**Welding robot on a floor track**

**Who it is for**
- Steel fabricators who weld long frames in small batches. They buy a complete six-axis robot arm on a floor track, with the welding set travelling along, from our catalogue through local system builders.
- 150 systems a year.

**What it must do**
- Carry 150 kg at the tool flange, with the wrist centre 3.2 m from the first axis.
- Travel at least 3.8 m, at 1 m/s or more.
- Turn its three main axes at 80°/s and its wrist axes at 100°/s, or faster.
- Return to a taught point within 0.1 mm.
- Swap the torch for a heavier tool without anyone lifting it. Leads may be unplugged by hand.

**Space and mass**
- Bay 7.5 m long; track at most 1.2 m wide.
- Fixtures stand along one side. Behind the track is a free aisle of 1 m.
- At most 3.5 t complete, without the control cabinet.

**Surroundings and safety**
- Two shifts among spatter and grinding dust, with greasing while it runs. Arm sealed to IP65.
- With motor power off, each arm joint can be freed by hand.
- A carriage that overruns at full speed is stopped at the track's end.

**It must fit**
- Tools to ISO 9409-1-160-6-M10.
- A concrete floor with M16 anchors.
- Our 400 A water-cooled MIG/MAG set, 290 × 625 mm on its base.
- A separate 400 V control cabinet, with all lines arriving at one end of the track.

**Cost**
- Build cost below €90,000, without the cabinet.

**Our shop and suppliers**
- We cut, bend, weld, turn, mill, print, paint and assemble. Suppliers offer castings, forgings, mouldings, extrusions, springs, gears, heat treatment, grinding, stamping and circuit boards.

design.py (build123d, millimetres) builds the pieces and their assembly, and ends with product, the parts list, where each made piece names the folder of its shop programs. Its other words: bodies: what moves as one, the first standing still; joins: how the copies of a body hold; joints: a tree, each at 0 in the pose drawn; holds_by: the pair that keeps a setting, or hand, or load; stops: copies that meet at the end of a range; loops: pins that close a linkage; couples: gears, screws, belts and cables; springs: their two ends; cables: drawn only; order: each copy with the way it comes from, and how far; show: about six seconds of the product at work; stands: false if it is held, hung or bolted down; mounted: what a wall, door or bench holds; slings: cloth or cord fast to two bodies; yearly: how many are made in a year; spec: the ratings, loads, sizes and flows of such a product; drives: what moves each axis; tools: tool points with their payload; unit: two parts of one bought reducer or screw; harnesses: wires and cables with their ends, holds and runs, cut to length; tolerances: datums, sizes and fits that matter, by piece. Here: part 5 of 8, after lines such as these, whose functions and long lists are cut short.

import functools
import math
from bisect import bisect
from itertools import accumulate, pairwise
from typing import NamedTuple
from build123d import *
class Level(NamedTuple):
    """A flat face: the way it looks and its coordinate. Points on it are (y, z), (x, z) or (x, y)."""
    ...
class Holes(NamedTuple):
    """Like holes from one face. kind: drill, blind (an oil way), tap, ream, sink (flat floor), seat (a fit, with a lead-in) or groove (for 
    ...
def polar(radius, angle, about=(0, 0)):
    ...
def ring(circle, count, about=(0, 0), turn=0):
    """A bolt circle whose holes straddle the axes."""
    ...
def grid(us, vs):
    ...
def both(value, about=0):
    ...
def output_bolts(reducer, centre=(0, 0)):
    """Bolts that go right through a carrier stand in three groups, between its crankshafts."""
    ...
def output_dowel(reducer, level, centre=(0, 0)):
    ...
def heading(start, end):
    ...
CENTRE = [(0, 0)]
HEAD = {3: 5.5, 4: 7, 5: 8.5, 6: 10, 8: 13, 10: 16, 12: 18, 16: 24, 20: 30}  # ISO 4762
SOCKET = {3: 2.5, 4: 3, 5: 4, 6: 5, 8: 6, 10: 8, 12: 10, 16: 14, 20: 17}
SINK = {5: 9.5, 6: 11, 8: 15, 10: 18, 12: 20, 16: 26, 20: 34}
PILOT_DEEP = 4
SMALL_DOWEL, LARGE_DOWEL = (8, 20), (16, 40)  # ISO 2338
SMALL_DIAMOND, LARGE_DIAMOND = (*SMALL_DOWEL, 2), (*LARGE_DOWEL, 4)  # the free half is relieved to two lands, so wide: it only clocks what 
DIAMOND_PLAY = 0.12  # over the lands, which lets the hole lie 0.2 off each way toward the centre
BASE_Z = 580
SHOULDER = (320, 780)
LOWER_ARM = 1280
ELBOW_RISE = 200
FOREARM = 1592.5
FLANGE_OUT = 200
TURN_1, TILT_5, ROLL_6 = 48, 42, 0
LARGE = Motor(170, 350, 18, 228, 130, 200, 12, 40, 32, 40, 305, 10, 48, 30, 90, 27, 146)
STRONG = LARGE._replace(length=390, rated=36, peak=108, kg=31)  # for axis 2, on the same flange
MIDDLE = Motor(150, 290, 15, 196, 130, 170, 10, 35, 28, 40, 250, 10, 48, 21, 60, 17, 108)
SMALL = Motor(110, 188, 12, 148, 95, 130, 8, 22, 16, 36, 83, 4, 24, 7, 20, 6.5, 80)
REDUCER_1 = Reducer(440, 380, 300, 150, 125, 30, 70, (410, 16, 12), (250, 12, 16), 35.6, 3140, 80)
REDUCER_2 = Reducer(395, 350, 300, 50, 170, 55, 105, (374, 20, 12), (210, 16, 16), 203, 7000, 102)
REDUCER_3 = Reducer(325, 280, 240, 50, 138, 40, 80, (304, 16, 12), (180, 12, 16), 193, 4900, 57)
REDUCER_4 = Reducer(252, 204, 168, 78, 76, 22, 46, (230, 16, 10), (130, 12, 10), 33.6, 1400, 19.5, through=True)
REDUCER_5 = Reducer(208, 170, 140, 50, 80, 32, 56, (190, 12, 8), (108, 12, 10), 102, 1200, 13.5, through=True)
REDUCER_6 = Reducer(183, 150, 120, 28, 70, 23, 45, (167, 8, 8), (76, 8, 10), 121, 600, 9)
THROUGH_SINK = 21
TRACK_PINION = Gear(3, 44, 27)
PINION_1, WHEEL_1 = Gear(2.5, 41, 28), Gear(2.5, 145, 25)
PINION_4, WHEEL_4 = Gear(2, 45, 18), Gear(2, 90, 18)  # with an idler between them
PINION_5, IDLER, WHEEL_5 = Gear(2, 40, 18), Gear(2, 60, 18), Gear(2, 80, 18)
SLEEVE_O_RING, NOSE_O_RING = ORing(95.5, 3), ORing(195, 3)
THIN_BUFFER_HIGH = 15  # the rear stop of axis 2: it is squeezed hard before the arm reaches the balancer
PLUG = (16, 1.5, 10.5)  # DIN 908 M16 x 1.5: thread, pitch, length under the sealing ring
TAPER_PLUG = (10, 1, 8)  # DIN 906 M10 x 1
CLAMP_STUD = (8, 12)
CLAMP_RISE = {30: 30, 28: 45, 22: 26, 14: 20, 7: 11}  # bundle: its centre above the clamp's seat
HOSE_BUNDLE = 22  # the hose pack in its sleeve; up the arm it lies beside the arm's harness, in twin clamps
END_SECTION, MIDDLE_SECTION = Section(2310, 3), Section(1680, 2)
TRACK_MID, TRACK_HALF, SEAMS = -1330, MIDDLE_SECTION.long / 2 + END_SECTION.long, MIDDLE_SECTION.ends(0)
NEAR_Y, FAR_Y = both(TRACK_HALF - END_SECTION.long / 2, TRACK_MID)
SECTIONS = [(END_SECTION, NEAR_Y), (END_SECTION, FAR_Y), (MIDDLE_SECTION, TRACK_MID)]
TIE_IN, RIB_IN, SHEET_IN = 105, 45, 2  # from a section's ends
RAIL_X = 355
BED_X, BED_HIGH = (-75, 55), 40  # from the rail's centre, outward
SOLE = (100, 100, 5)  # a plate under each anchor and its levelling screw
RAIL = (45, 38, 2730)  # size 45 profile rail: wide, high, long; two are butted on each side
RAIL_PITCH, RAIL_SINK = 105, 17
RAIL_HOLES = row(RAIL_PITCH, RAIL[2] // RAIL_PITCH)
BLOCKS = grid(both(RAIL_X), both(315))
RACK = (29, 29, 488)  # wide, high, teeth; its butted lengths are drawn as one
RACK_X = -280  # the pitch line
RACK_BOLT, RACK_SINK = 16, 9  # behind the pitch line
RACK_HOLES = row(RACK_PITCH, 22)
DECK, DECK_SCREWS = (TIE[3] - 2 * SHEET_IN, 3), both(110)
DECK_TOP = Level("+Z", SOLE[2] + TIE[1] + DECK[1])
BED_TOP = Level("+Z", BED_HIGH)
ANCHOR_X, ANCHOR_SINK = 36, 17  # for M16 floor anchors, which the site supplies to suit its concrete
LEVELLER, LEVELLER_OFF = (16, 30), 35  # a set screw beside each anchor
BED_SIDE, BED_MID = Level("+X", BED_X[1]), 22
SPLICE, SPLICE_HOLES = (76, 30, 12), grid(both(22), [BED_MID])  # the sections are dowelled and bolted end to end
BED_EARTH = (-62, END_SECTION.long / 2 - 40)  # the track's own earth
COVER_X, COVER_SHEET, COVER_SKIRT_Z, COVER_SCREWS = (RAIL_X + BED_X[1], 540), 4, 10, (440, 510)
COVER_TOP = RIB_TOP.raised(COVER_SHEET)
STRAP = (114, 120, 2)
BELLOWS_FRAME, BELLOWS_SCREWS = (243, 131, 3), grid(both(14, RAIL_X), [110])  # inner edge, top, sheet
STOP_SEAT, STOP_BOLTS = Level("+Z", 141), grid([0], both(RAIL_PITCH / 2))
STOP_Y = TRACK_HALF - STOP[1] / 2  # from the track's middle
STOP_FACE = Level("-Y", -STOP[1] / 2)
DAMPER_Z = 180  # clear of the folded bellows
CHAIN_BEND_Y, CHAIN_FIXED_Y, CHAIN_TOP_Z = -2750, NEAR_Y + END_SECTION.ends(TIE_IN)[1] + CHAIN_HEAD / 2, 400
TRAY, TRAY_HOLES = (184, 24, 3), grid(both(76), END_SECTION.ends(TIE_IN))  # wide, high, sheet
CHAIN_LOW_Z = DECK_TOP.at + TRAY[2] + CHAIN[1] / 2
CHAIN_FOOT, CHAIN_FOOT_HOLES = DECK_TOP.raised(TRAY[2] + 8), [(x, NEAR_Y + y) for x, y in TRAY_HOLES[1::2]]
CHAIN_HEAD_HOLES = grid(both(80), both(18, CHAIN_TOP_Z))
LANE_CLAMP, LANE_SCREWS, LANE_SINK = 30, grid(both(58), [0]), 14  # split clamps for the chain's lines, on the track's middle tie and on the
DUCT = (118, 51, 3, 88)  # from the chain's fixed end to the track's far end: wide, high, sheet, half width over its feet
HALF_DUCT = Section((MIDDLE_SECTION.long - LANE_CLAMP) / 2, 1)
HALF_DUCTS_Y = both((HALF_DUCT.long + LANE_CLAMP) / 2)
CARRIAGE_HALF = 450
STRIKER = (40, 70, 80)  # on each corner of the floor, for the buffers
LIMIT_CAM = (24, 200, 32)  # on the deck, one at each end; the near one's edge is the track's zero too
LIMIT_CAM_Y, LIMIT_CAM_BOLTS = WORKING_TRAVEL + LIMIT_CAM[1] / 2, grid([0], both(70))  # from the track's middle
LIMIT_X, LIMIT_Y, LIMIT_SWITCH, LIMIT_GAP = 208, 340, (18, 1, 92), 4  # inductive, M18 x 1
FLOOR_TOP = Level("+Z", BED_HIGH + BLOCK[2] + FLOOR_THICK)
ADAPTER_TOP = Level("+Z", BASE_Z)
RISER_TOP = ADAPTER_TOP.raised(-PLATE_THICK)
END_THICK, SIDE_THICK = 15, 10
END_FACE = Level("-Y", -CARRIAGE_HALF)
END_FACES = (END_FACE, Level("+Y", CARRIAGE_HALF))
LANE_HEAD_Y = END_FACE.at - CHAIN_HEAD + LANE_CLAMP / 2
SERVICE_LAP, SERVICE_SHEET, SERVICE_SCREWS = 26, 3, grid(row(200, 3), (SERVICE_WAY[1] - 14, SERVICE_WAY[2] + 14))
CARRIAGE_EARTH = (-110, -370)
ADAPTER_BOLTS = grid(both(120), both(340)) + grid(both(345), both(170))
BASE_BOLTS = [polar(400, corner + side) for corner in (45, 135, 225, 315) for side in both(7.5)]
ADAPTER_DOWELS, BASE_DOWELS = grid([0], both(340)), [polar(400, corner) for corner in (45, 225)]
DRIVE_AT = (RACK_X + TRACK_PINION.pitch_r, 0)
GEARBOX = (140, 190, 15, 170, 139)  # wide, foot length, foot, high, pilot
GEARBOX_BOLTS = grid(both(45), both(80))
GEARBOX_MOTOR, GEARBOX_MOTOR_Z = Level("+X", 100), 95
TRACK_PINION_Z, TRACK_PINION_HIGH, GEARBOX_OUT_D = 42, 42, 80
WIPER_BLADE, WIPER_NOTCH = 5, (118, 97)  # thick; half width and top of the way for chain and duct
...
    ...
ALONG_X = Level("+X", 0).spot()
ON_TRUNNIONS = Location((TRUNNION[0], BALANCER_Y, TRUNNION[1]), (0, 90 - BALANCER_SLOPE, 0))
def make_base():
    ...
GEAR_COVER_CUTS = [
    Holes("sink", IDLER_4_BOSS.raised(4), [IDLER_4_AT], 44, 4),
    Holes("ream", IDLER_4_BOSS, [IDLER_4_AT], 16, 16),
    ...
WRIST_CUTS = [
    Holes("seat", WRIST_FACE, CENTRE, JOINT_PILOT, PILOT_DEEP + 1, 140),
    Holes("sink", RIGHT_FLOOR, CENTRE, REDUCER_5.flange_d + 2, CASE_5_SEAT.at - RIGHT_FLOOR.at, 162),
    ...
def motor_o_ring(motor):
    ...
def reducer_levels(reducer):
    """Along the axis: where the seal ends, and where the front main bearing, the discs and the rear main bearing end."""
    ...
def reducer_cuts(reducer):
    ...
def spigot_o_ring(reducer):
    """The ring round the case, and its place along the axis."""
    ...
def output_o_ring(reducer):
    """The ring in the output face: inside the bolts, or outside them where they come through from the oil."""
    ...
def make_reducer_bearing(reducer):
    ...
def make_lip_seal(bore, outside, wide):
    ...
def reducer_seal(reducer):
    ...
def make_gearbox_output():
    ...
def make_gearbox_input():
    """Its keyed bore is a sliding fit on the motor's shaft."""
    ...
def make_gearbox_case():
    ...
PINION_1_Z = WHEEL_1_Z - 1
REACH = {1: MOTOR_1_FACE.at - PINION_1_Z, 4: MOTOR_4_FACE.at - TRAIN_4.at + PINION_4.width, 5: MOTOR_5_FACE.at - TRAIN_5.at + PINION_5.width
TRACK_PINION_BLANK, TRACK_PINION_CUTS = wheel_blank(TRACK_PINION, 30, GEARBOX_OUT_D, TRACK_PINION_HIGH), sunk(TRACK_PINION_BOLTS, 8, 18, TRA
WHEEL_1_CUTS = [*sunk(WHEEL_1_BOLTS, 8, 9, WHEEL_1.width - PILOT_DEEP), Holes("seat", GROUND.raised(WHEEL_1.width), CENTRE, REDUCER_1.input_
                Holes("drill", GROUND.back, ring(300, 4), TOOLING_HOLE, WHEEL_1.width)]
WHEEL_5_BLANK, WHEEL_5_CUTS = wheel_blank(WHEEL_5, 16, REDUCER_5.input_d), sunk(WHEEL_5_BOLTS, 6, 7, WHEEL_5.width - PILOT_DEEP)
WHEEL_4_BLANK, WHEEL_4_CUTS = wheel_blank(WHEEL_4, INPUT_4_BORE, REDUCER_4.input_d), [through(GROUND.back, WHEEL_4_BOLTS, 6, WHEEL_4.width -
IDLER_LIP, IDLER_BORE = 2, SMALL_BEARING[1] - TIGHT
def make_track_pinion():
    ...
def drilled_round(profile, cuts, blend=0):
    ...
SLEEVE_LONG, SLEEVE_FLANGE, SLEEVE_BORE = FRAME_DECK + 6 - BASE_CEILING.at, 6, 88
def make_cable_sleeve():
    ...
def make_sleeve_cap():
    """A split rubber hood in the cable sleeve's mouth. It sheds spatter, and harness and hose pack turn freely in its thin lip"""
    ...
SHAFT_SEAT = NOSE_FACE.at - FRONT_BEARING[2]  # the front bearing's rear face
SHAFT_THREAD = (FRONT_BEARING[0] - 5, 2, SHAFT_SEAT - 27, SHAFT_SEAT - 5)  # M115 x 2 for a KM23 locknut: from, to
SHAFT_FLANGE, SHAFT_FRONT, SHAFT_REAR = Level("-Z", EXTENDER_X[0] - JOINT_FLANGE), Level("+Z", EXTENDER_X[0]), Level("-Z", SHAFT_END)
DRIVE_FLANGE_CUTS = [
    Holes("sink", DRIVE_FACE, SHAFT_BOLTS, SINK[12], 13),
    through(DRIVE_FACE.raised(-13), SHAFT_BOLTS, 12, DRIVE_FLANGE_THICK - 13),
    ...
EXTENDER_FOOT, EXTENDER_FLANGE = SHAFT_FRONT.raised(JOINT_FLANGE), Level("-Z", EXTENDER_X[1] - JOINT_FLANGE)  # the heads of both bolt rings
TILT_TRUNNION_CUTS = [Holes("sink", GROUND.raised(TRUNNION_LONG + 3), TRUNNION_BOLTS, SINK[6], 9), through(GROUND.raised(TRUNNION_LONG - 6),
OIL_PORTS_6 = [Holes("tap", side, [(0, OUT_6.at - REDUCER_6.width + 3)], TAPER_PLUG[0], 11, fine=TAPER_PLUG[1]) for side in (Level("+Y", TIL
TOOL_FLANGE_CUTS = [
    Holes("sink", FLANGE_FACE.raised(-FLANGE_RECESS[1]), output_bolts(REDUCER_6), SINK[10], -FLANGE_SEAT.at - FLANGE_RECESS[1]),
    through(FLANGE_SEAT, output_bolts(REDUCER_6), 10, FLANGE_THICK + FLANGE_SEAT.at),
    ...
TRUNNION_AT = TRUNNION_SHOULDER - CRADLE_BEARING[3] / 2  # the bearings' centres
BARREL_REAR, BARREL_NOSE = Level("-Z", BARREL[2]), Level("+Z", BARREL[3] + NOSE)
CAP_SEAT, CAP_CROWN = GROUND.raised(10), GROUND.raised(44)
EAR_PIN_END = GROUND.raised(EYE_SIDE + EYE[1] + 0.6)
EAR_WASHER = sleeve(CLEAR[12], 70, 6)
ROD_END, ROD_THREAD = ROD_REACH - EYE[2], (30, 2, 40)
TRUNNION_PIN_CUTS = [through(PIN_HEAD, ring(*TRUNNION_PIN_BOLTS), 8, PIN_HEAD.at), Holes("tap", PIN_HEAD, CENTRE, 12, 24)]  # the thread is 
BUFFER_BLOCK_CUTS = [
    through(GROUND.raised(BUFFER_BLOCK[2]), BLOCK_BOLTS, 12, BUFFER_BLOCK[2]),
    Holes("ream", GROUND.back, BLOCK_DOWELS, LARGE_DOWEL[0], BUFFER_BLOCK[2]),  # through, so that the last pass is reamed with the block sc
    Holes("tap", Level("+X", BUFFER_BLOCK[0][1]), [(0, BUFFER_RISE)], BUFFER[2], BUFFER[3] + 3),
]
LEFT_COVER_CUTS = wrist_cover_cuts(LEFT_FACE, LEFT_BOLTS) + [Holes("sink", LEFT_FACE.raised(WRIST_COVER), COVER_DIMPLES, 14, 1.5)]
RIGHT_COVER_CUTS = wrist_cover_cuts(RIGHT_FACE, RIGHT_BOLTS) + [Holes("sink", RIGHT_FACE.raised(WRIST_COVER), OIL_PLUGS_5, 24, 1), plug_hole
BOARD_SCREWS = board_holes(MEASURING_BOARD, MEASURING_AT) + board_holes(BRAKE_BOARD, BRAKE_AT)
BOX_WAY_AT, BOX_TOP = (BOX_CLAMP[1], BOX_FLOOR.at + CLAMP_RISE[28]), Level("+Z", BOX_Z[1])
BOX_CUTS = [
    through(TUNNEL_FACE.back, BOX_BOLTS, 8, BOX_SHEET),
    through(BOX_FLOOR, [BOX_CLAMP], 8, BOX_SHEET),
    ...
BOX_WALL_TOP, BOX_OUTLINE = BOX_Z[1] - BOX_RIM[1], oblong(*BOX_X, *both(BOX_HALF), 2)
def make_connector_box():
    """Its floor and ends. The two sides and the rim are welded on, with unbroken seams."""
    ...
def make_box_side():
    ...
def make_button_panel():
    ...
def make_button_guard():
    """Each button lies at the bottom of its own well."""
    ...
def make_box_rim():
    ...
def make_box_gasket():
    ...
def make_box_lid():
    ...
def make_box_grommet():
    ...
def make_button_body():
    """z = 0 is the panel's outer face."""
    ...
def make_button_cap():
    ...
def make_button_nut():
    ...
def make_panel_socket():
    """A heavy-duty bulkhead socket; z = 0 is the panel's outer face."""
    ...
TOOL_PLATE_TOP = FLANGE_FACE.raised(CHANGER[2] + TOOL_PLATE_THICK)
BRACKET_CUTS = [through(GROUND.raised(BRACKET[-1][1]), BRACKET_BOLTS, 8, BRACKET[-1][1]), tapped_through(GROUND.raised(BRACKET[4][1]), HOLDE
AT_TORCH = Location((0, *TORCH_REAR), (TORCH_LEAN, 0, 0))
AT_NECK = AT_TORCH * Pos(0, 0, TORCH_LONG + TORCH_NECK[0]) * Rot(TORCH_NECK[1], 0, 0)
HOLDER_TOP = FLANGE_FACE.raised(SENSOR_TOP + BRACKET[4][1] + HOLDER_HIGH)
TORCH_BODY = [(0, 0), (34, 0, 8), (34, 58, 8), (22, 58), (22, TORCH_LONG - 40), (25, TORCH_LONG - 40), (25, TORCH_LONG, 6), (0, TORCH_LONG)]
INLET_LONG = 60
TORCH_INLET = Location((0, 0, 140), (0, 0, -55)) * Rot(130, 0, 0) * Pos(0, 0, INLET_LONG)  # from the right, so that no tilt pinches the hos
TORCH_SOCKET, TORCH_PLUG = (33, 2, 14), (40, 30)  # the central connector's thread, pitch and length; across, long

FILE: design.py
def make_torch_body():
    with BuildPart() as body:
        add(turned(TORCH_BODY, AT_TORCH))
        add(turned([(0, -INLET_LONG), (TORCH_PLUG[0] / 2 - 3, -INLET_LONG), (TORCH_PLUG[0] / 2, 0), (TORCH_SOCKET[0] / 2, 0), (TORCH_SOCKET[0] / 2, TORCH_SOCKET[2], 1), (0, TORCH_SOCKET[2])], AT_TORCH * TORCH_INLET))
    return body.part


def make_torch_plug():
    """It is undone by hand, with the wire's conduit, before the tool is left on the stand."""
    (thread, pitch, deep), (across, long) = TORCH_SOCKET, TORCH_PLUG
    return turned([(0, deep + 2 * pitch), (thread / 2, deep + 2 * pitch), (thread / 2, 0), (across / 2, 0, 1), (across / 2, 24, 2), (17, 24), (16, long), (0, long)])


PLUG_HOLDER_TOP = GROUND.raised(PLUG_FOOT + TORCH_SOCKET[2])
PLUG_HOLDER = [(0, 0), (TORCH_PLUG[0] / 2, 0, 0.5), (TORCH_PLUG[0] / 2, PLUG_FOOT, 0.5), (TORCH_SOCKET[0] / 2, PLUG_FOOT), (TORCH_SOCKET[0] / 2, PLUG_HOLDER_TOP.at, 1), (0, PLUG_HOLDER_TOP.at)]
PLUG_HOLDER_CUTS = [Holes("sink", PLUG_HOLDER_TOP, CENTRE, SINK[8], 10), through(PLUG_HOLDER_TOP.raised(-10), CENTRE, 8, PLUG_HOLDER_TOP.at - 10)]


def make_plug_holder():
    """The hose pack's plug is screwed onto it while the torch is parked. It insulates the welding contact from the arm."""
    return drilled_round(PLUG_HOLDER, PLUG_HOLDER_CUTS)


def make_torch_drive():
    """The housing of the torch's pull motor, by which the torch is held."""
    with BuildPart() as drive:
        add(cabinet(both(26), (86, 176), (HOLDER_TOP.at - HOLDER_HIGH, HOLDER_TOP.at), 8))
        add(turned(TORCH_BODY, AT_TORCH), mode=Mode.SUBTRACT)
        cut(through(HOLDER_TOP, HOLDER_BOLTS, 8, HOLDER_HIGH))
    return drive.part


def make_torch_neck():
    _, _, straight, nozzle = TORCH_NECK
    start, end = AT_TORCH * Pos(0, 0, TORCH_LONG), AT_NECK * Pos(0, 0, straight)
    with BuildPart() as neck:
        with BuildLine():
            FilletPolyline(start.position, AT_NECK.position, end.position, radius=120)
        with BuildSketch(Plane(start)):
            Circle(10)
        sweep()
        add(turned([(0, 0), (13.5, 0, 2), (13.5, nozzle - 25), (10, nozzle), (8, nozzle), (8, nozzle - 20), (3, nozzle - 20), (3, nozzle - 1), (0, nozzle - 1)], end))
    return neck.part


# ======== Standard parts


def make_screw(size, long):
    """ISO 4762"""
    return socketed([(0, -long), (size / 2, -long, 0.5), (size / 2, 0), (HEAD[size] / 2, 0), (HEAD[size] / 2, size, size / 10), (0, size)], SOCKET[size], 0.55 * size)


def hexagon(flats, high, shank=(), bore=0, deep=0):
    """A hexagon on z = 0, with a shank (thread, length) below it or a hole from above."""
    with BuildPart() as part:
        with BuildSketch():
            RegularPolygon(flats / 2, 6, major_radius=False)
        extrude(amount=high)
        if shank:
            add(turned([(0, -shank[1]), (shank[0] / 2, -shank[1], 0.5), (shank[0] / 2, 0), (0, 0)]))
        if bore:
            peg(Level("-Z", high).spot(), bore, deep or high, Mode.SUBTRACT)
    return part.part


def make_base_bolt():
    """ISO 4017 M24 x 70"""
    return hexagon(36, 15, (24, 70))


def make_rod_nut():
    """ISO 10513 M30 x 2"""
    return hexagon(46, 30, bore=ROD_THREAD[0])


def make_standoff():
    return hexagon(5.5, STANDOFF, (3, 6), 3, 7)


def make_earth_stud():
    with BuildPart() as stud:
        add(hexagon(13, EARTH_STUD_SEAT, (6, 10)))
        peg(GROUND.raised(EARTH_STUD_SEAT).spot(), 6, 12)
        add(Pos(0, 0, EARTH_STUD_SEAT + 2) * hexagon(10, 6))  # its lock nut, over the lug
    return stud.part


def socketed(profile, flats, deep):
    """A turned profile with a hexagon socket in its top."""
    with BuildPart() as part:
        add(turned(profile))
        with BuildSketch(Plane.XY.offset(profile[-1][1])):
            RegularPolygon(flats / 2, 6, major_radius=False)
        extrude(amount=-deep, mode=Mode.SUBTRACT)
    return part.part


def make_oil_plug():
    """DIN 908, on a copper ring DIN 7603 16 x 20 x 1.5"""
    thread, _, long = PLUG
    return socketed([(0, -long), (thread / 2, -long, 0.8), (thread / 2, 0), (10, 0), (10, 1.5), (10.5, 1.5), (10.5, 4.5, 0.6), (0, 4.5)], 8, 7.5)


def make_taper_plug():
    """DIN 906"""
    thread, _, long = TAPER_PLUG
    return socketed([(0, -long), (thread / 2, -long, 0.6), (thread / 2, 0), (0, 0)], 5, 4)


def make_set_screw(size, long):
    """ISO 4026"""
    return socketed([(0, -long), (size / 2, -long, 0.06 * size), (size / 2, 0), (0, 0)], size / 2, 0.47 * size)


def make_parking_pin():
    """ISO 7379"""
    shoulder, long, thread, deep, head, high = PARKING_PIN
    return socketed([(0, -deep), (thread / 2, -deep, 0.8), (thread / 2, 0), (shoulder / 2, 0), (shoulder / 2, long), (head / 2, long), (head / 2, long + high, 1), (0, long + high)], 6, 5)


def make_o_ring(seal):
    with BuildPart() as o_ring:
        Torus(seal.mean / 2, seal.cord / 2)
    return o_ring.part


def make_dowel(d, long, land=0):
    """ISO 2338; with a land, a diamond pin that gives way along x."""
    with BuildPart() as pin:
        add(turned([(0, 0), (d / 2, 0, d / 10), (d / 2, long, d / 10), (0, long)]))
        if land:
            add(turned([((d - DIAMOND_PLAY) / 2, long / 2), (d, long / 2), (d, long), ((d - DIAMOND_PLAY) / 2, long)]), mode=Mode.SUBTRACT)
            with BuildSketch(Plane.XY.offset(long / 2)):
                Circle(d)
                Polygon((0.38 * d, 0), (land / 2, d / 2 + 0.1), (-land / 2, d / 2 + 0.1), (-0.38 * d, 0), (-land / 2, -d / 2 - 0.1), (land / 2, -d / 2 - 0.1), align=None, mode=Mode.SUBTRACT)
            extrude(amount=long, mode=Mode.SUBTRACT)
    return pin.part


def make_circlip():
    """DIN 471 20 x 1.2"""
    with BuildPart() as clip:
        with BuildSketch():
            with Locations((0, 0.5)):
                Circle(11.6)
            with Locations(grid(both(3.8), [-10.8])):
                Circle(2.2)
                Circle(1, mode=Mode.SUBTRACT)
            Circle(9.5, mode=Mode.SUBTRACT)
            Rectangle(3.6, 15, align=(Align.CENTER, Align.MAX), mode=Mode.SUBTRACT)
        extrude(amount=1.2)
    return clip.part


def make_earth_nut():
    """ISO 4032 M6"""
    return hexagon(10, 5.2, bore=6)


def make_clamp_nut():
    """ISO 4032 M8"""
    return hexagon(13, 6.8, bore=8)


def make_locknut():
    """KM23"""
    with BuildPart() as nut:
        add(turned([(SHAFT_THREAD[0] / 2, 0, 1), (75, 0, 1), (75, LOCKNUT_THICK - 4), (68.5, LOCKNUT_THICK), (SHAFT_THREAD[0] / 2, LOCKNUT_THICK, 1)]))
        with PolarLocations(75, 4):
            Box(10, 12, LOCKNUT_THICK, align=ON_FACE, mode=Mode.SUBTRACT)
    return nut.part


def raceway(bore, outside, wide, gap):
    r = (bore + outside) / 4 - 2.4 * (bore < 30) + gap
    return [(r, 0), (r, 0.3 * wide), (r + 0.15 * wide, wide / 2), (r, 0.7 * wide), (r, wide)]


def make_inner_ring(bore, outside, wide):
    return turned([(bore / 2, 0, 0.5), *raceway(bore, outside, wide, 0), (bore / 2, wide, 0.5)])


def make_outer_ring(bore, outside, wide):
    return turned([(outside / 2, 0, 0.5), *raceway(bore, outside, wide, 0.06), (outside / 2, wide, 0.5)])


def twin_offset(bundle):
    return -(bundle + HOSE_BUNDLE) / 2 - 5


def make_cable_clamp(bundle, twin=False):
    """A lined, hinged clamp on an M8 stud; the bundle runs along x. A twin has a second eye, for the hose pack."""
    rise, (thread, stud) = CLAMP_RISE[bundle], CLAMP_STUD
    with BuildPart() as clamp:
        add(turned([(0, -stud), (thread / 2, -stud, 0.6), (thread / 2, 0), (9, 0), (9, rise - bundle / 2 - 1), (0, rise - bundle / 2 - 1)]))
        if twin:
            add(turned(sleeve(HOSE_BUNDLE, HOSE_BUNDLE + 9, 20, -10, 1), Level("+X", 0).spot(twin_offset(bundle), rise)))
        add(turned(sleeve(bundle, bundle + (9 if twin else 12), 22, -11, 1.5), Level("+X", 0).spot(0, rise)))
    return clamp.part


# ======== Where everything stands

HOME = Location()
SIDES = [Rot(0, 0, 180), HOME]  # the track's left and right
FLANKS = [(section, Pos(0, y, 0) * side) for section, y in SECTIONS for side in SIDES]  # each has a bed and a cover
AT_SOLES = [at * Pos(RAIL_X, y, 0) for section, at in FLANKS for y in section.stations(TIE_IN)]
AT_SEAMS = [[Pos(0, TRACK_MID + y, 0) * side * Pos(RAIL_X, 0, 0) for y in SEAMS] for side in SIDES]
AT_RAILS = BED_TOP.spots(grid(both(RAIL_X), both(RAIL[2] / 2, TRACK_MID)))
AT_RACK = BED_TOP.spot(RACK_X, TRACK_MID)
AT_LINE_CLAMPS = [Pos(0, TRACK_MID, CHAIN_LOW_Z), Pos(0, LANE_HEAD_Y, CHAIN_TOP_Z)]
AT_STOPS = [Pos(x, TRACK_MID, BED_HIGH) * end * Pos(0, STOP_Y, 0) for end in SIDES for x in both(RAIL_X)]
AT_DAMPERS = [stop * STOP_FACE.spot(0, DAMPER_Z - BED_HIGH) for stop in AT_STOPS]
BELLOWS_ENDS = {which: (face, Level(face.back.way, y)) for which, face, y in zip(("Near", "Far"), END_FACES, both(STOP_Y + STOP_FACE.at, TRACK_MID))}  # on the carriage, on the track
AT_BELLOWS_FRAMES = [Pos(0, face.raised(BELLOWS_FRAME[2] / 2).at, 0) * side for faces in BELLOWS_ENDS.values() for side in SIDES for face in faces]
AT_LIMIT_CAMS = DECK_TOP.spots(grid([LIMIT_X], both(LIMIT_CAM_Y, TRACK_MID + LIMIT_Y)))
AT_LIMIT_SWITCH = DECK_TOP.raised(LIMIT_CAM[2] + LIMIT_GAP).spot(LIMIT_X, LIMIT_Y)
AT_COVERS = [COVER_TOP.spot(0, TRACK_MID) * side for side in SIDES]
AT_GEARBOX = FLOOR_TOP.spot(*DRIVE_AT)
TRACK_PINION_TURN = 180 - math.degrees(TRACK_MID / TRACK_PINION.pitch_r)
AT_TRACK_PINION = GROUND.raised(TRACK_PINION_Z).spot(*DRIVE_AT, TRACK_PINION_TURN)
AT_FELT_AXLE = GROUND.raised(FELT_Z).spot(*FELT_AT)
AT_FELT = AT_FELT_AXLE * Rot(0, 0, 180 - math.degrees((TRACK_MID - FELT_AT[1]) / FELT.pitch_r))
AT_LUBRICATOR = FLOOR_TOP.spot(*LUBRICATOR_AT)
AT_ENDS = [end * Pos(0, END_FACE.at, 0) for end in SIDES[::-1]]
AT_BUMPERS = [end * Pos(0, -WIPER_BLADE, 0) for end in AT_ENDS]
AT_STRIKERS = FLOOR_TOP.spots([(x, y) for y in both(CARRIAGE_HALF - STRIKER[1] / 2) for x in both(RAIL_X)])
AT_WELDER, AT_MAST_FOOT = SHELF_TOP.spots([WELDER_AT, MAST_AT])
AT_SOURCE = AT_WELDER * Pos(0, 0, COOLER_HIGH)
AT_MAST_TOP = Pos(*MAST_AT, MAST_Z + MAST_LONG)
AT_JIB = AT_MAST_TOP * Location((-MAST / 2, 0, -MAST / 2), (0, -90, 0))
AT_REEL = Pos(*WIRE_BUFFER_AT[:2], MAST_Z + MAST_LONG - MAST)
AT_FEEDER = Pos(MAST_AT[0] - MAST / 2, MAST_AT[1], FEEDER_Z)
AT_WIRE_BUFFER = Pos(WIRE_BUFFER_AT)

AT_BASE = Location((0, 0, BASE_Z), (0, 0, 180))
AT_PORTS = AT_BASE * BOX_REAR.spots(PORTS)
AT_EARTH_STUD = AT_BASE * BOX_FLOOR.spot(*EARTH_STUD_AT)
AT_TRACK_EARTH = Pos(RAIL_X, FAR_Y, 0) * BED_TOP.spot(*BED_EARTH, 90)
AT_CARRIAGE_EARTH = FLOOR_TOP.spot(*CARRIAGE_EARTH, 90)
AT_BUTTONS = AT_BASE * BUTTON_FACE.spots(BUTTONS)
AT_LID = AT_BASE * BOX_TOP.raised(BOX_GASKET[1]).spot()
AT_FRAME = AT_BASE * Rot(0, 0, TURN_1)
AT_ARM = AT_FRAME * Pos(SHOULDER[0], 0, SHOULDER[1])
AT_HOUSING = AT_ARM * Pos(0, 0, LOWER_ARM + ELBOW_RISE)
AT_SHAFT = AT_HOUSING * ALONG_X

AT_WRIST = AT_HOUSING * Pos(FOREARM, 0, 0)
AT_RIGHT_COVER, AT_LEFT_COVER = [AT_WRIST * Pos(0, y, 0) for y in both(GASKET_SQUEEZED)]
AT_TILT = AT_WRIST * Rot(0, TILT_5, 0)
AT_TOOL = AT_TILT * Level("+X", FLANGE_OUT).spot(0, 0, ROLL_6)
AT_BARREL = AT_FRAME * ON_TRUNNIONS
AT_ROD_GUIDE = AT_BARREL * BARREL_NOSE.spot()
AT_EYE = AT_BARREL * Level("-Y", EYE[1] / 2).spot(0, ROD_REACH)
AT_EAR_PIN = AT_ARM * EAR_FACE.spot(*EAR_AT)
AT_TRUNNION_PINS = [AT_FRAME * face.spot(*TRUNNION) for face in CRADLE_FACES]
AT_CRADLE_BEARINGS = [pin * Pos(0, 0, TRUNNION_AT - CRADLE_EYE[1]) for pin in AT_TRUNNION_PINS]
AT_STOP_PINS = [AT_FRAME * STOP_PIN_SEAT.spot(*STOP_PIN_AT), AT_HOUSING * ELBOW_FACE.spot(*STOP_3_AT)]
AT_STOP_SCREWS = [at * Level("+X", STOP_PIN_D / 2 - STOP_GROOVE[2] + STOP_SCREW[1]).spot(0, STOP_GROOVE[0] - seated) for at, (_, seated) in zip(AT_STOP_PINS, (STOP_PIN_1, STOP_PIN_3))]
AT_TORCH_PLUG = AT_TOOL * AT_TORCH * TORCH_INLET
AT_PLUG_HOLDER = AT_TOOL * PLUG_SEAT.spot(*PLUG_SEAT_AT)
AT_BUFFER_BLOCKS = [AT_ARM * face.spot(*polar(radius, angle, axis), angle + 90 * side) for face, axis, radius, angle, side in BUFFERS]
AT_TRUNNION = AT_TILT * Level("+Y", TILT_HALF - PILOT_DEEP).spot()
AT_SOCKETS_6 = AT_WRIST * SOCKET_WALL.spots([(*at, 90) for at in SOCKETS_6])

# by axis; 7 is the track
MOTORS = {1: LARGE, 2: STRONG, 3: LARGE, 4: MIDDLE, 5: SMALL, 6: SMALL, 7: MIDDLE}
AT_MOTOR = {
    1: AT_FRAME * MOTOR_1_FACE.back.spot(*MOTOR_1_AT, MOTOR_1_ANGLE - 90),
    2: AT_FRAME * MOTOR_2_FACE.back.spot(*SHOULDER, 180),
    3: AT_HOUSING * MOTOR_3_FACE.back.spot(*AXIS_3, 0),
    4: AT_HOUSING * MOTOR_4_FACE.back.spot(*MOTOR_4_AT, 90),
    5: AT_WRIST * MOTOR_5_FACE.back.spot(*MOTOR_5_AT, 180),
    6: AT_TILT * MOTOR_6_FACE.back.spot(),
    7: AT_GEARBOX * GEARBOX_MOTOR.back.spot(0, GEARBOX_MOTOR_Z, 180),
}
REDUCERS = {1: REDUCER_1, 2: REDUCER_2, 3: REDUCER_3, 4: REDUCER_4, 5: REDUCER_5, 6: REDUCER_6}
AT_CASE = {1: AT_FRAME * OUT_1.spot(), 2: AT_FRAME * OUT_2.spot(*SHOULDER), 3: AT_HOUSING * OUT_3.spot(*AXIS_3), 4: AT_HOUSING * OUT_4.spot(), 5: AT_WRIST * OUT_5.spot(), 6: AT_TILT * OUT_6.spot()}
AT_CARRIER = {1: AT_BASE * OUT_1.spot(), 2: AT_ARM * OUT_2.spot(), 3: AT_ARM * OUT_3.spot(*ELBOW), 4: AT_CASE[4], 5: AT_TILT * OUT_5.spot(), 6: AT_TILT * OUT_6.spot(0, 0, ROLL_6)}

AT_WHEEL_1 = AT_FRAME * Level("-Z", WHEEL_1_Z + WHEEL_1.width).spot()
AT_PINION_1 = AT_FRAME * Level("+Z", PINION_1_Z).spot(*MOTOR_1_AT, meshing(WHEEL_1, 0, MOTOR_1_ANGLE, PINION_1))
IDLER_4_TURN = meshing(WHEEL_4, 0, heading((0, 0), IDLER_4_AT), IDLER)
AT_WHEEL_4, AT_PINION_4 = AT_HOUSING * TRAIN_4.raised(WHEEL_4.width).back.spots([(0, 0), (*MOTOR_4_AT, meshing(IDLER, IDLER_4_TURN, heading(IDLER_4_AT, MOTOR_4_AT), PINION_4))])
TRAIN_5_TURNS = [*accumulate([(WHEEL_5, IDLER), (IDLER, IDLER), (IDLER, PINION_5)], lambda turn, pair: meshing(pair[0], turn, 180, pair[1]), initial=0)]
AT_WHEEL_5, AT_PINION_5 = AT_WRIST * TRAIN_5.raised(WHEEL_5.width).back.spots([(0, 0), (*MOTOR_5_AT, TRAIN_5_TURNS[3])])
AT_ROTOR = AT_MOTOR | {axis: at * Level("-Z", REACH[axis]).spot() for axis, at in ((1, AT_PINION_1), (4, AT_PINION_4), (5, AT_PINION_5))}
AT_IDLERS = [*(AT_WRIST * TRAIN_5.spot(*at, turn) for at, turn in zip(IDLERS, TRAIN_5_TURNS[1:])), AT_HOUSING * TRAIN_4.spot(*IDLER_4_AT, IDLER_4_TURN)]
AT_SMALL_BEARINGS = [idler * Pos(0, 0, IDLER_LIP) for idler in AT_IDLERS]
AT_FRONT_BEARING = AT_SHAFT * Pos(0, 0, SHAFT_SEAT)
AT_THIN_BUFFER, *AT_BUFFERS = [at * BUFFER_BLOCK_CUTS[-1].level.spot(0, BUFFER_RISE) for at in AT_BUFFER_BLOCKS]
OIL_PLUGS = {
    "base": [AT_BASE * DRAIN_FACE.spot(*DRAIN_AT)],
    "frame": AT_FRAME * [MOTOR_1_FACE.spot(*OIL_PLUG_1), LEVEL_FACE.spot(*LEVEL_AT), *MOTOR_2_FACE.spots(OIL_PLUGS_2)],
    "hubs": [AT_ARM * out.raised(HUB_FLOOR).spot(*centre) for out, centre, _ in HUBS],
    "housing": AT_HOUSING * [MOTOR_3_FACE.spot(*OIL_PLUG_3), *GEAR_COVER_CUTS[-1].level.spots(OIL_PLUGS_4)],
    "wrist": AT_RIGHT_COVER * RIGHT_COVER_CUTS[-1].level.spots(OIL_PLUGS_5),
    "balancer": [AT_BARREL * BARREL_REAR.spot() * CAP_CROWN.spot()],
}
AT_TAPER_PLUGS = [AT_TILT * ALONG_X * port.level.spot(*port.points[0]) for port in OIL_PORTS_6]
AT_GUIDES = [AT_HOUSING * Level(way, x).raised(-GUIDE[3] / 2).spot(0, HOSE_TRAY_FLOOR.at, turn) for way, x, turn in zip(("-X", "+X"), GUIDES_X, (180, 0))]
AT_HOSE_TRAY = AT_HOUSING * PAD_TOP.raised(TRAY_FOOT[1]).spot()
AT_COLLAR = AT_GUIDES[1] * Pos(0, GUIDE[2], GUIDE[3] - GUIDE_TUBE[2])
AT_TRUMPETS = [at * GROUND.back.spot(0, GUIDE[2]) for at in AT_GUIDES]
LOOP_BAR_TOP = PAD_TOP.raised(LOOP_BAR[1])
CLAMPS = {  # bundle, place
    "box": (28, AT_BASE * BOX_FLOOR.spot(*BOX_CLAMP)),
    "trunk": (28, AT_FRAME * TRUNK_CLAMP.spot(*TRUNK_CLAMP_AT, 90)),
    "loop": (22, AT_FRAME * MOTOR_1_FACE.spot(*LOOP_CLAMP_AT, -50)),
    "arm low": (22, AT_ARM * ARM_CLAMP_FACE.spot(*ARM_PORTS[0], 90)),
    "arm high": (22, AT_ARM * ARM_CLAMP_FACE.spot(*ARM_PORTS[1], 90)),
    "elbow": (22, AT_HOUSING * LOOP_BAR_TOP.spot(PADS[0], LOOP_BAR_CLAMPS[0], -90)),
    "bar": (22, AT_HOUSING * LOOP_BAR_TOP.spot(PADS[0], LOOP_BAR_CLAMPS[1], 90)),
    "gear case": (14, AT_HOUSING * WRIST_CLAMP_FACE.spot(*WRIST_CLAMP_AT, 180)),
    "cheek": (14, AT_WRIST * WRIST_CUTS[-1].level.spot(*CHEEK_CLAMP_AT)),
    "shelf": (HOSE_BUNDLE, SHELF_TOP.spot(*SHELF_CLAMP_AT, 180)),
    "liner rear": (22, AT_HOSE_TRAY * LINER_SIDE.spot(*LINER_CLAMPS[0])),
    "liner front": (22, AT_HOSE_TRAY * LINER_SIDE.spot(*LINER_CLAMPS[1])),
    "tray": (30, AT_HOSE_TRAY * PACK_SIDE.spot(*PACK_CLAMP, 180 - PACK_RISE)),
    **{name: (7, FLOOR_TOP.spot(*at, -90)) for name, at in zip(("grease rear", "grease front"), GREASE_CLAMPS)},
}
TWINS = ("trunk", "loop", "arm low", "arm high", "elbow")
AT_CLAMP_NUTS = [CLAMPS[name][1] * Level("-Z", -sheet).spot() for name, sheet in (("box", BOX_SHEET), ("liner rear", HOSE_TRAY[2]), ("liner front", HOSE_TRAY[2]), ("tray", HOSE_TRAY[2]))]


def seats(at, holes):
    """Where the heads lie on a piece's clearance holes."""
    return at * holes.level.spots(holes.points)


def case_seats(axis, side=None):
    reducer = REDUCERS[axis]
    return AT_CASE[axis] * (side or GROUND.raised(-reducer.flange_from)).spots(ring(*reducer.case_bolts[:2]))


def through_seats(axis):
    return seats(AT_CARRIER[axis] * Pos(0, 0, THROUGH_SINK), reducer_cuts(REDUCERS[axis])[1])


def cover_seats(at):
    """A rail cover is screwed to every rib; beside a seam, through the joint strap."""
    ribs = [y - TRACK_MID + rib for section, y in SECTIONS for rib in section.stations(RIB_IN)]
    return [at * Pos(x, y, STRAP[2] * any(abs(y - seam) < STRAP[1] for seam in SEAMS)) for x, y in grid(COVER_SCREWS, ribs)]


# What is dowelled: size, the copy that the dowels are pressed into, places on its face
DOWELS = {
    **{f"bed {n} {way}": (LARGE_DOWEL, f"Middle bed-{n}", [Level(way, TRACK_MID + y).spot(x, BED_MID)]) for way, y in zip(("-Y", "+Y"), SEAMS) for n, x in enumerate(both(RAIL_X), 1)},
    **{f"end stop {n}": (LARGE_DOWEL, f"End bed-{n}", [at]) for n, at in enumerate(AT_STOPS, 1)},
    "adapter": (LARGE_DOWEL, "Riser top-1", RISER_TOP.spots(ADAPTER_DOWELS)),
    "base": (LARGE_DOWEL, "Adapter plate-1", ADAPTER_TOP.spots(BASE_DOWELS[:1])),
    "base clocking": (LARGE_DIAMOND, "Adapter plate-1", [ADAPTER_TOP.spot(*BASE_DOWELS[1], heading(*BASE_DOWELS))]),
    **{f"shelf {k}": (LARGE_DOWEL, host, END_FACES[k].raised(LARGE_DOWEL[1] / 2 - END_THICK).spots(SHELF_ARM_DOWELS)) for k, host in enumerate(("Riser front-1", "Riser back-1"))},
    "buffer blocks": (LARGE_DOWEL, "Lower arm-1", [place for at in AT_BUFFER_BLOCKS for place in at * GROUND.spots(BLOCK_DOWELS)]),
    "output 1": (SMALL_DIAMOND, "Reducer 1 carrier-1", seats(AT_CARRIER[1], output_dowel(REDUCER_1, GROUND))),
    **{f"output {axis}": (SMALL_DIAMOND, host, seats(AT_CARRIER[axis], output_dowel(REDUCERS[axis], GROUND.back)))
       for axis, host in ((2, "Lower arm-1"), (3, "Lower arm-1"), (4, "Drive flange-1"), (5, "Tilt housing-1"), (6, "Tool flange-1"))},
    "gear cover": (SMALL_DOWEL, "Arm housing-1", AT_HOUSING * GEAR_FACE.spots(GEAR_COVER_DOWELS[:1])),
    "gear cover clocking": (SMALL_DIAMOND, "Arm housing-1", [AT_HOUSING * GEAR_FACE.spot(*GEAR_COVER_DOWELS[1], heading(*GEAR_COVER_DOWELS))]),
    "drive flange": (SMALL_DOWEL, "Tube shaft-1", [AT_SHAFT * SHAFT_REAR.spot(*SHAFT_DOWEL)]),
    "extender": (SMALL_DIAMOND, "Tube shaft-1", AT_SHAFT * SHAFT_FRONT.spots(JOINT_DOWEL)),
    "wrist": (SMALL_DIAMOND, "Arm extender-1", AT_WRIST * WRIST_FACE.back.spots(JOINT_DOWEL)),
}

# What is screwed on: thread, length, places. Screws are of class 12.9. All threads, those of the locknut, the rod eye and the set screws too,
# are set in a sealing thread-locker, which also closes the ones that open into an oil room.
SCREWS = {
    "decks": (5, 10, DECK_TOP.spots([point for section, y in SECTIONS for point in about((0, y), grid(DECK_SCREWS, section.ends(TIE_IN)))])),
    "chain tray": (5, 12, DECK_TOP.raised(TRAY[2]).spots([point for point in about((0, NEAR_Y), TRAY_HOLES) if point not in CHAIN_FOOT_HOLES])),
    "ducts": (5, 12, DECK_TOP.raised(DUCT[2]).spots(about((0, TRACK_MID), HALF_DUCT_HOLES) + about((0, FAR_Y), duct_holes(END_SECTION)))),
    "rails": (12, 40, [at * Pos(0, y, RAIL[1] - RAIL_SINK) for at in AT_RAILS for y in RAIL_HOLES]),
    "rack": (8, 35, AT_RACK * GROUND.raised(RACK[1] - RACK_SINK).spots(grid([-RACK_BOLT], RACK_HOLES))),
    **{f"{which} bellows on {body}": (6, 12, face.raised(BELLOWS_FRAME[2]).spots([(side * x, z) for side in both(1) for x, z in BELLOWS_SCREWS]))
       for which, faces in BELLOWS_ENDS.items() for body, face in zip(("carriage", "track"), faces)},
    "end stops": (12, 160, [seat for at in AT_STOPS for seat in at * STOP_SEAT.spots(STOP_BOLTS)]),
    **{f"splices {k}": (12, 25, [seat for at in seams for seat in at * BED_SIDE.raised(SPLICE[2]).spots(SPLICE_HOLES)]) for k, seams in enumerate(AT_SEAMS)},
    "limit cams": (5, 30, [seat for at in AT_LIMIT_CAMS for seat in seats(at, LIMIT_CAM_CUTS[1])]),
    **{f"rail cover {k}": (6, 16, cover_seats(at)) for k, at in enumerate(AT_COVERS)},
    "floor": (10, 25, seats(FLOOR_TOP.spot(), FLOOR_CUTS[1])),
    "gearbox": (10, 30, AT_GEARBOX * GROUND.raised(GEARBOX[2]).spots(GEARBOX_BOLTS)),
    "track pinion": (8, 35, seats(AT_TRACK_PINION, TRACK_PINION_CUTS[1])),
    "chain head": (8, 20, END_FACE.raised(8).spots(CHAIN_HEAD_HOLES)),
    "chain foot": (5, 20, CHAIN_FOOT.spots(CHAIN_FOOT_HOLES)),
    **{f"line clamp {k}": (5, long, at * LANE_SEAT.spots(LANE_SCREWS)) for k, (at, long) in enumerate(zip(AT_LINE_CLAMPS, (50, 25)))},
    "lubricator": (6, 16, AT_LUBRICATOR * GROUND.raised(LUBRICATOR[3]).spots(LUBRICATOR_BOLTS)),
    **{f"bumper {k}": (8, 40, seats(at, WIPER_CUTS[0])) for k, at in enumerate(AT_BUMPERS)},
    **{f"shelf {k}": (16, 35, face.raised(SHELF_ARM_THICK).spots(SHELF_ARM_BOLTS)) for k, face in enumerate(END_FACES)},
    "service cover": (6, 16, AT_ENDS[1] * UPRIGHT.raised(SERVICE_SHEET).spots(SERVICE_SCREWS)),
    "adapter": (16, 45, ADAPTER_TOP.spots(ADAPTER_BOLTS)),
    "welder": (8, 16, AT_WELDER * GROUND.raised(8).spots(WELDER_BOLTS)),
    "mast": (12, 40, AT_MAST_FOOT * GROUND.back.raised(-MAST_FOOT_CUTS[2].depth).spots(MAST_CORES)),
    "mast foot": (12, 40, seats(AT_MAST_FOOT, MAST_FOOT_CUTS[0])),
    "gusset": (8, 20, AT_MAST_TOP * MAST_FRONT.raised(GUSSET[1]).spots(GUSSET_MAST + GUSSET_JIB)),
    "feeder": (8, 20, AT_FEEDER * Level("-X", -6).spots(FEEDER_BOLTS)),
    "stand post": (10, 30, seats(HOME, STAND_POST_CUTS[0])),
    "stand bar": (8, 25, STAND_FACE.back.raised(STAND_SHEET).spots(STAND_BAR_BOLTS)),
    "fork": (8, 25, FORK_BACK.spots(FORK_BOLTS)),
    "horn seats": (6, 20, STAND_FACE.spots(HORN_BOLTS)),
    "valve box": (8, 20, STAND_FRONT.raised(5).spots(VALVE_BOX_BOLTS)),
    **{f"motor {axis}": (motor.screw, 5 * round((motor.flange + 1.5 * motor.screw) / 5), AT_MOTOR[axis] * Level("-Z", -motor.flange).spots(ring(motor.circle, 4))) for axis, motor in MOTORS.items()},
    **{f"output {axis}": (16, 60, AT_CARRIER[axis] * GROUND.raised(HUB_FLOOR).spots(output_bolts(REDUCERS[axis]))) for axis in (1, 2, 3)},
    "case 1": (12, 60, case_seats(1)),
    "case 2": (12, 70, case_seats(2)),
    "case 3": (12, 60, case_seats(3)),
    "case 4": (10, 40, case_seats(4, Level("-Z", -REDUCER_4.flange_to))),
    "case 5": (8, 40, case_seats(5, Level("-Z", -REDUCER_5.flange_to))),
    "case 6": (8, 70, case_seats(6)),
    "output 4": (10, 70, through_seats(4)),
    "output 5": (10, 80, through_seats(5)),
    "output 6": (10, 25, seats(AT_TOOL, TOOL_FLANGE_CUTS[1])),
    "wheel 1": (8, 25, seats(AT_WHEEL_1, WHEEL_1_CUTS[1])),
    "wheel 4": (6, 25, seats(AT_WHEEL_4, WHEEL_4_CUTS[0])),
    "drive flange": (12, 35, seats(AT_SHAFT, DRIVE_FLANGE_CUTS[1])),
    "wheel 5": (6, 16, seats(AT_WHEEL_5, WHEEL_5_CUTS[1])),
    "cable sleeve": (6, 16, AT_BASE * BASE_CEILING.raised(SLEEVE_FLANGE).spots(SLEEVE_BOLTS)),
    "box": (8, 16, AT_BASE * TUNNEL_FACE.raised(BOX_SHEET).spots(BOX_BOLTS)),
    "sockets": (4, 10, AT_BASE * BOX_REAR.raised(PORT_FLANGE[2]).spots(BOX_CUTS[3].points)),
    "boards": (3, 6, AT_BASE * BOX_FLOOR.raised(STANDOFF + BOARD_THICK).spots(BOARD_SCREWS)),
    "lid": (4, 10, AT_LID * GROUND.raised(LID_SHEET).spots(LID_SCREWS)),
    "buffer blocks": (12, 80, [seat for at in AT_BUFFER_BLOCKS for seat in seats(at, BUFFER_BLOCK_CUTS[0])]),
    "balancer cap": (6, 20, AT_BARREL * BARREL_REAR.spot() * CAP_SEAT.spots(CAP_BOLTS)),
    **{f"trunnion pin {n}": (8, 25, seats(at, TRUNNION_PIN_CUTS[0])) for n, at in enumerate(AT_TRUNNION_PINS, 1)},
    "ear pin": (12, 25, [AT_EAR_PIN * EAR_PIN_END.raised(EAR_WASHER[2][1]).spot()]),
    "ear pin foot": (12, 25, [AT_ARM * HUB_2_FACE.spot(*EAR_AT)]),
    "rod guide": (6, 30, AT_BARREL * BARREL_NOSE.raised(ROD_GUIDE[3]).spots(ROD_GUIDE_BOLTS)),

    "extender": (10, 35, AT_SHAFT * EXTENDER_FOOT.spots(JOINT_BOLTS)),
    "wrist": (10, 35, AT_SHAFT * EXTENDER_FLANGE.spots(JOINT_BOLTS)),
    "bearing ring": (8, 35, AT_HOUSING * NOSE_FACE.raised(RING_THICK).spots(RING_BOLTS)),
    "gear cover": (8, 40, AT_HOUSING * GEAR_COVER_SEAT.spots(GEAR_COVER_BOLTS)),
    "trunnion": (6, 40, seats(AT_TRUNNION, TILT_TRUNNION_CUTS[1])),
    "socket bracket": (5, 12, AT_WRIST * LEFT_FLOOR.raised(SOCKET_BRACKET[0]).spots(SOCKET_SCREWS)),
    "left cover": (6, 20, seats(AT_LEFT_COVER, LEFT_COVER_CUTS[1])),
    "right cover": (6, 20, seats(AT_RIGHT_COVER, RIGHT_COVER_CUTS[1])),
    "loop bar": (10, 30, AT_HOUSING * LOOP_BAR_TOP.spots(grid(PADS[:1], PAD_BOLTS))),
    "hose tray": (10, 80, AT_HOUSING * HOSE_TRAY_FLOOR.spots(grid(PADS[1:], PAD_BOLTS))),
    "hose guides": (8, 20, AT_HOUSING * HOSE_TRAY_FLOOR.back.raised(HOSE_TRAY[2]).spots(grid(GUIDES_X, GUIDE_BOLTS))),
    "changer": (10, 60, AT_TOOL * CHANGER_SEAT.spots(FLANGE_BOLTS)),
    "plug holder": (8, 25, seats(AT_PLUG_HOLDER, PLUG_HOLDER_CUTS[1])),
    "tool plate": (8, 30, AT_TOOL * TOOL_PLATE_TOP.spots(CHANGER_BOLTS)),
    "collision mount": (8, 25, AT_TOOL * TOOL_PLATE_TOP.raised(SENSOR[3]).spots(SENSOR_BOLTS)),
    "torch bracket": (8, 30, seats(AT_TOOL * Pos(0, 0, SENSOR_TOP), BRACKET_CUTS[0])),
    "torch": (8, 70, AT_TOOL * HOLDER_TOP.spots(HOLDER_BOLTS)),
}


def on_flanks(section, *places):
    return [at * place for kind, at in FLANKS if kind == section for place in places]


def each(places, piece):
    return [place * piece for place in places]


def bellows_pair(which):
    moving, fixed = (face.at for face in BELLOWS_ENDS[which])
    return each([Pos(0, (moving + fixed) / 2, 0) * side for side in SIDES], make_bellows(abs(fixed - moving)))


def screws(size, long):
    return each([place for *kind, places in SCREWS.values() if kind == [size, long] for place in places], make_screw(size, long))


def dowels(size):
    return each([place * Pos(0, 0, -size[1] / 2) for kind, _, places in DOWELS.values() if kind == size for place in places], make_dowel(*size))


def clamps(bundle, twin=False):
    return each([place for name, (size, place) in CLAMPS.items() if (size, name in TWINS) == (bundle, twin)], make_cable_clamp(bundle, twin))


def in_motors(motor, make, places=AT_MOTOR):
    return each([places[axis] for axis in MOTORS if MOTORS[axis] == motor], make(motor))


def in_face(seal):
    """Where a ring lies in its groove, from the face."""
    return Pos(0, 0, seal.cord / 2 - seal.deep)


def motor_o_rings(motor):
    return each([AT_MOTOR[axis] * in_face(motor_o_ring(motor)) for axis in MOTORS if MOTORS[axis] == motor], make_o_ring(motor_o_ring(motor)))


def spigot_ring(axis):
    seal, z = spigot_o_ring(REDUCERS[axis])
    return AT_CASE[axis] * Pos(0, 0, z) * make_o_ring(seal)


def output_ring(axis):
    seal = output_o_ring(REDUCERS[axis])
    return AT_CARRIER[axis] * in_face(seal) * make_o_ring(seal)


def main_bearings(axis):
    _, front, rear, _ = reducer_levels(REDUCERS[axis])
    return each(AT_CASE[axis] * [Pos(0, 0, front), Level("-Z", rear).spot()], make_reducer_bearing(REDUCERS[axis]))


def main_seal(axis):
    return AT_CASE[axis] * Level("-Z", -8).spot() * make_lip_seal(*reducer_seal(REDUCERS[axis]))


if __name__ == "__main__":
    assembly = Compound(children=[
        *each(on_flanks(END_SECTION, Pos(RAIL_X, 0, 0)), make_bed(END_SECTION)),  # End bed
        *each(on_flanks(MIDDLE_SECTION, Pos(RAIL_X, 0, 0)), make_bed(MIDDLE_SECTION)),  # Middle bed
        *each([Pos(0, y + tie, SOLE[2]) for section, y in SECTIONS for tie in section.stations(TIE_IN)], make_cross_tie()),  # Cross tie
        *each([at * Pos(0, y, 0) for section, at in FLANKS for y in section.stations(RIB_IN)], make_cover_rib()),  # Cover rib
        *each(on_flanks(END_SECTION, HOME), make_stringer(END_SECTION)),  # End stringer
        *each(on_flanks(MIDDLE_SECTION, HOME), make_stringer(MIDDLE_SECTION)),  # Middle stringer
        *each(AT_SOLES, make_sole_plate()),  # Sole plate
        *each([at * Pos(ANCHOR_X, LEVELLER_OFF, SOLE[2] + LEVELLER[1]) for at in AT_SOLES], make_set_screw(*LEVELLER)),  # Levelling screw
        *each(sum(AT_SEAMS, []), make_splice_plate()),  # Splice plate
        *each([DECK_TOP.back.spot(0, NEAR_Y), DECK_TOP.raised(-DECK[1]).spot(0, FAR_Y)], make_deck(END_SECTION)),  # End deck
        DECK_TOP.raised(-DECK[1]).spot(0, TRACK_MID) * make_deck(MIDDLE_SECTION),  # Middle deck-1
        *each(AT_RAILS, make_rail()),  # Rail
        *each(BED_TOP.spots(BLOCKS), make_rail_block()),  # Rail block
        AT_RACK * make_rack(),  # Rack-1
        *each(AT_STOPS, make_end_stop()),  # End stop
        *each(AT_DAMPERS, make_damper_body()),  # Track buffer
        *each(AT_DAMPERS, make_damper_plunger()),  # Track buffer plunger
        *each(AT_LIMIT_CAMS, make_limit_cam()),  # Limit cam
        *each(AT_BUFFERS, make_buffer()),  # Buffer
        AT_THIN_BUFFER * make_buffer(THIN_BUFFER_HIGH),  # Thin buffer-1
        *each(on_flanks(END_SECTION, HOME), make_rail_cover(END_SECTION)),  # End rail cover
        *each(on_flanks(MIDDLE_SECTION, HOME), make_rail_cover(MIDDLE_SECTION)),  # Middle rail cover
        *each([at * Pos(0, y, 0) for at in AT_COVERS for y in SEAMS], make_joint_strap()),  # Joint strap
        *bellows_pair("Near"),  # Near bellows
        *bellows_pair("Far"),  # Far bellows
        *each(AT_BELLOWS_FRAMES, make_bellows_frame()),  # Bellows frame
        DECK_TOP.spot(0, NEAR_Y) * make_chain_tray(),  # Chain tray-1
        HOME * make_energy_chain(),  # Energy chain-1
        HOME * make_chain_head(),  # Chain head-1
        AT_LINE_CLAMPS[0] * make_line_clamp(),  # Line clamp-1
        *each(AT_LINE_CLAMPS, make_line_clamp_cap()),  # Line clamp cap
        *each([DECK_TOP.spot(0, TRACK_MID + y) for y in HALF_DUCTS_Y], make_duct(HALF_DUCT)),  # Middle duct
        DECK_TOP.spot(0, FAR_Y) * make_duct(END_SECTION),  # End duct-1
        *each([HOME, Pos(0, 2 * CHAIN_FOOT_HOLES[0][1], 0) * SIDES[0]], make_chain_foot()),  # Chain foot
        FLOOR_TOP.spot() * make_carriage_floor(),  # Carriage floor-1
        *each(AT_STRIKERS, make_striker_pad()),  # Striker pad
        AT_LIMIT_SWITCH * make_limit_switch(),  # Limit switch-1
        AT_ENDS[0] * make_riser_front(),  # Riser front-1
        Pos(0, CARRIAGE_HALF - END_THICK, 0) * make_riser_back(),  # Riser back-1
        AT_ENDS[1] * make_service_cover(),  # Service cover-1
        *each([side * AT_SIDE_PORT for side in SIDES], make_grommet()),  # Grommet
        *each(SIDES, make_riser_side()),  # Riser side
        RISER_TOP.spot() * make_riser_top(),  # Riser top-1
        ADAPTER_TOP.spot() * make_adapter_plate(),  # Adapter plate-1
        *each(AT_BUMPERS, make_bumper_bar()),  # Bumper bar
        *each([AT_ENDS[0], Pos(0, CARRIAGE_HALF + WIPER_BLADE, 0)], make_deck_wiper()),  # Deck wiper
        AT_FELT * make_felt_pinion(),  # Felt pinion-1
        AT_FELT_AXLE * make_felt_axle(),  # Felt pinion axle-1
        AT_LUBRICATOR * make_lubricator(),  # Lubricator-1
        AT_GEARBOX * make_gearbox_case(),  # Gearbox case-1
        AT_MOTOR[7] * make_gearbox_input(),  # Gearbox input-1
        AT_GEARBOX * Rot(0, 0, TRACK_PINION_TURN) * make_gearbox_output(),  # Gearbox output-1
        AT_TRACK_PINION * make_track_pinion(),  # Track pinion-1
        *each([AT_ENDS[0], Pos(0, CARRIAGE_HALF + SHELF_ARM_THICK, 0)], make_shelf_arm()),  # Shelf arm
        *each([face.raised(SHELF_ARM_THICK).spot(*at, -SHELF_RIB_SLOPE) for face in END_FACES for at in SHELF_RIBS], make_shelf_rib()),  # Shelf rib
        *each(SHELF_TOP.raised(-SHELF_SHEET - SHELF_BEAM[1]).spots(grid([sum(SHELF_X) / 2], both(CARRIAGE_HALF - SHELF_BEAM[0] / 2))), make_shelf_beam()),  # Shelf beam
        SHELF_TOP.raised(-SHELF_SHEET - MAST_BEAM[1]).spot(MAST_AT[0], 0, 90) * make_mast_beam(),  # Mast beam-1
        SHELF_TOP.spot() * make_shelf_deck(),  # Shelf deck-1
        AT_WELDER * make_cooler(),  # Cooler-1
        AT_WELDER * make_cooler_tank(),  # Cooler tank-1
        AT_WELDER * make_cooler_cap(),  # Cooler cap-1
        AT_SOURCE * make_power_source(),  # Power source-1
        AT_SOURCE * make_control_panel(),  # Control panel-1
        AT_SOURCE * make_socket_panel(),  # Socket panel-1
        AT_MAST_FOOT * make_mast_foot(),  # Mast foot-1
        Pos(*MAST_AT, MAST_Z) * make_mast(),  # Mast-1
        AT_JIB * make_jib(),  # Jib-1
        AT_MAST_TOP * Pos(0, -MAST / 2, 0) * make_jib_gusset(),  # Jib gusset-1
        AT_REEL * make_spring_reel(),  # Cord reel-1
        AT_FEEDER * make_wire_feeder(),  # Wire feeder-1
        AT_WIRE_BUFFER * make_wire_buffer(),  # Wire buffer-1
        AT_WIRE_BUFFER * WIRE_OUTLET.spot() * make_buffer_coupling(),  # Buffer coupling-1
        HOME * make_stand_post(),  # Stand post-1
        HOME * make_stand_bar(),  # Stand bar-1
        HOME * make_tool_fork(),  # Tool fork-1
        *each([Pos(x, 0, 0) for x in HORNS_X], make_horn_seat()),  # Horn seat
        STAND_TOP.spot(*GAUGE_PIN_AT) * make_gauge_pin(),  # Gauge pin-1
        HOME * make_valve_box(),  # Valve box-1
        REGULATOR_AT * make_air_regulator(),  # Air regulator-1
        AT_BASE * make_base(),  # Base-1
        *each(AT_BASE * FOOT_SEAT.spots(BASE_BOLTS), make_base_bolt()),  # Base bolt
        AT_BASE * BASE_CEILING.back.spot() * make_cable_sleeve(),  # Cable sleeve-1
        AT_BASE * BASE_CEILING.back.raised(SLEEVE_LONG).spot() * make_sleeve_cap(),  # Sleeve cap-1
        AT_BASE * BASE_CEILING.raised(-HUB_FLOOR / 2).spot() * make_o_ring(SLEEVE_O_RING),  # Sleeve O-ring-1
        AT_BASE * make_connector_box(),  # Connector box-1
        AT_BASE * Pos(0, 2 * BOX_HALF - BOX_SHEET, 0) * make_box_side(),  # Box side-1
        AT_BASE * make_button_panel(),  # Button panel-1
        AT_BASE * make_button_guard(),  # Button guard-1
        AT_BASE * Pos(0, 0, BOX_WALL_TOP) * make_box_rim(),  # Box rim-1
        AT_BASE * BOX_TOP.spot() * make_box_gasket(),  # Box gasket-1
        AT_LID * make_box_lid(),  # Box lid-1
        AT_BASE * TUNNEL_FACE.raised(BOX_SHEET / 2).spot(*BOX_WAY_AT) * make_box_grommet(),  # Box grommet-1
        *each(AT_BUTTONS, make_button_body()),  # Release button
        *each(AT_BUTTONS, make_button_cap()),  # Release button cap
        *each([at * Level("-Z", -BOX_SHEET).spot() for at in AT_BUTTONS], make_button_nut()),  # Button nut
        *each(AT_PORTS, make_panel_socket()),  # Panel socket
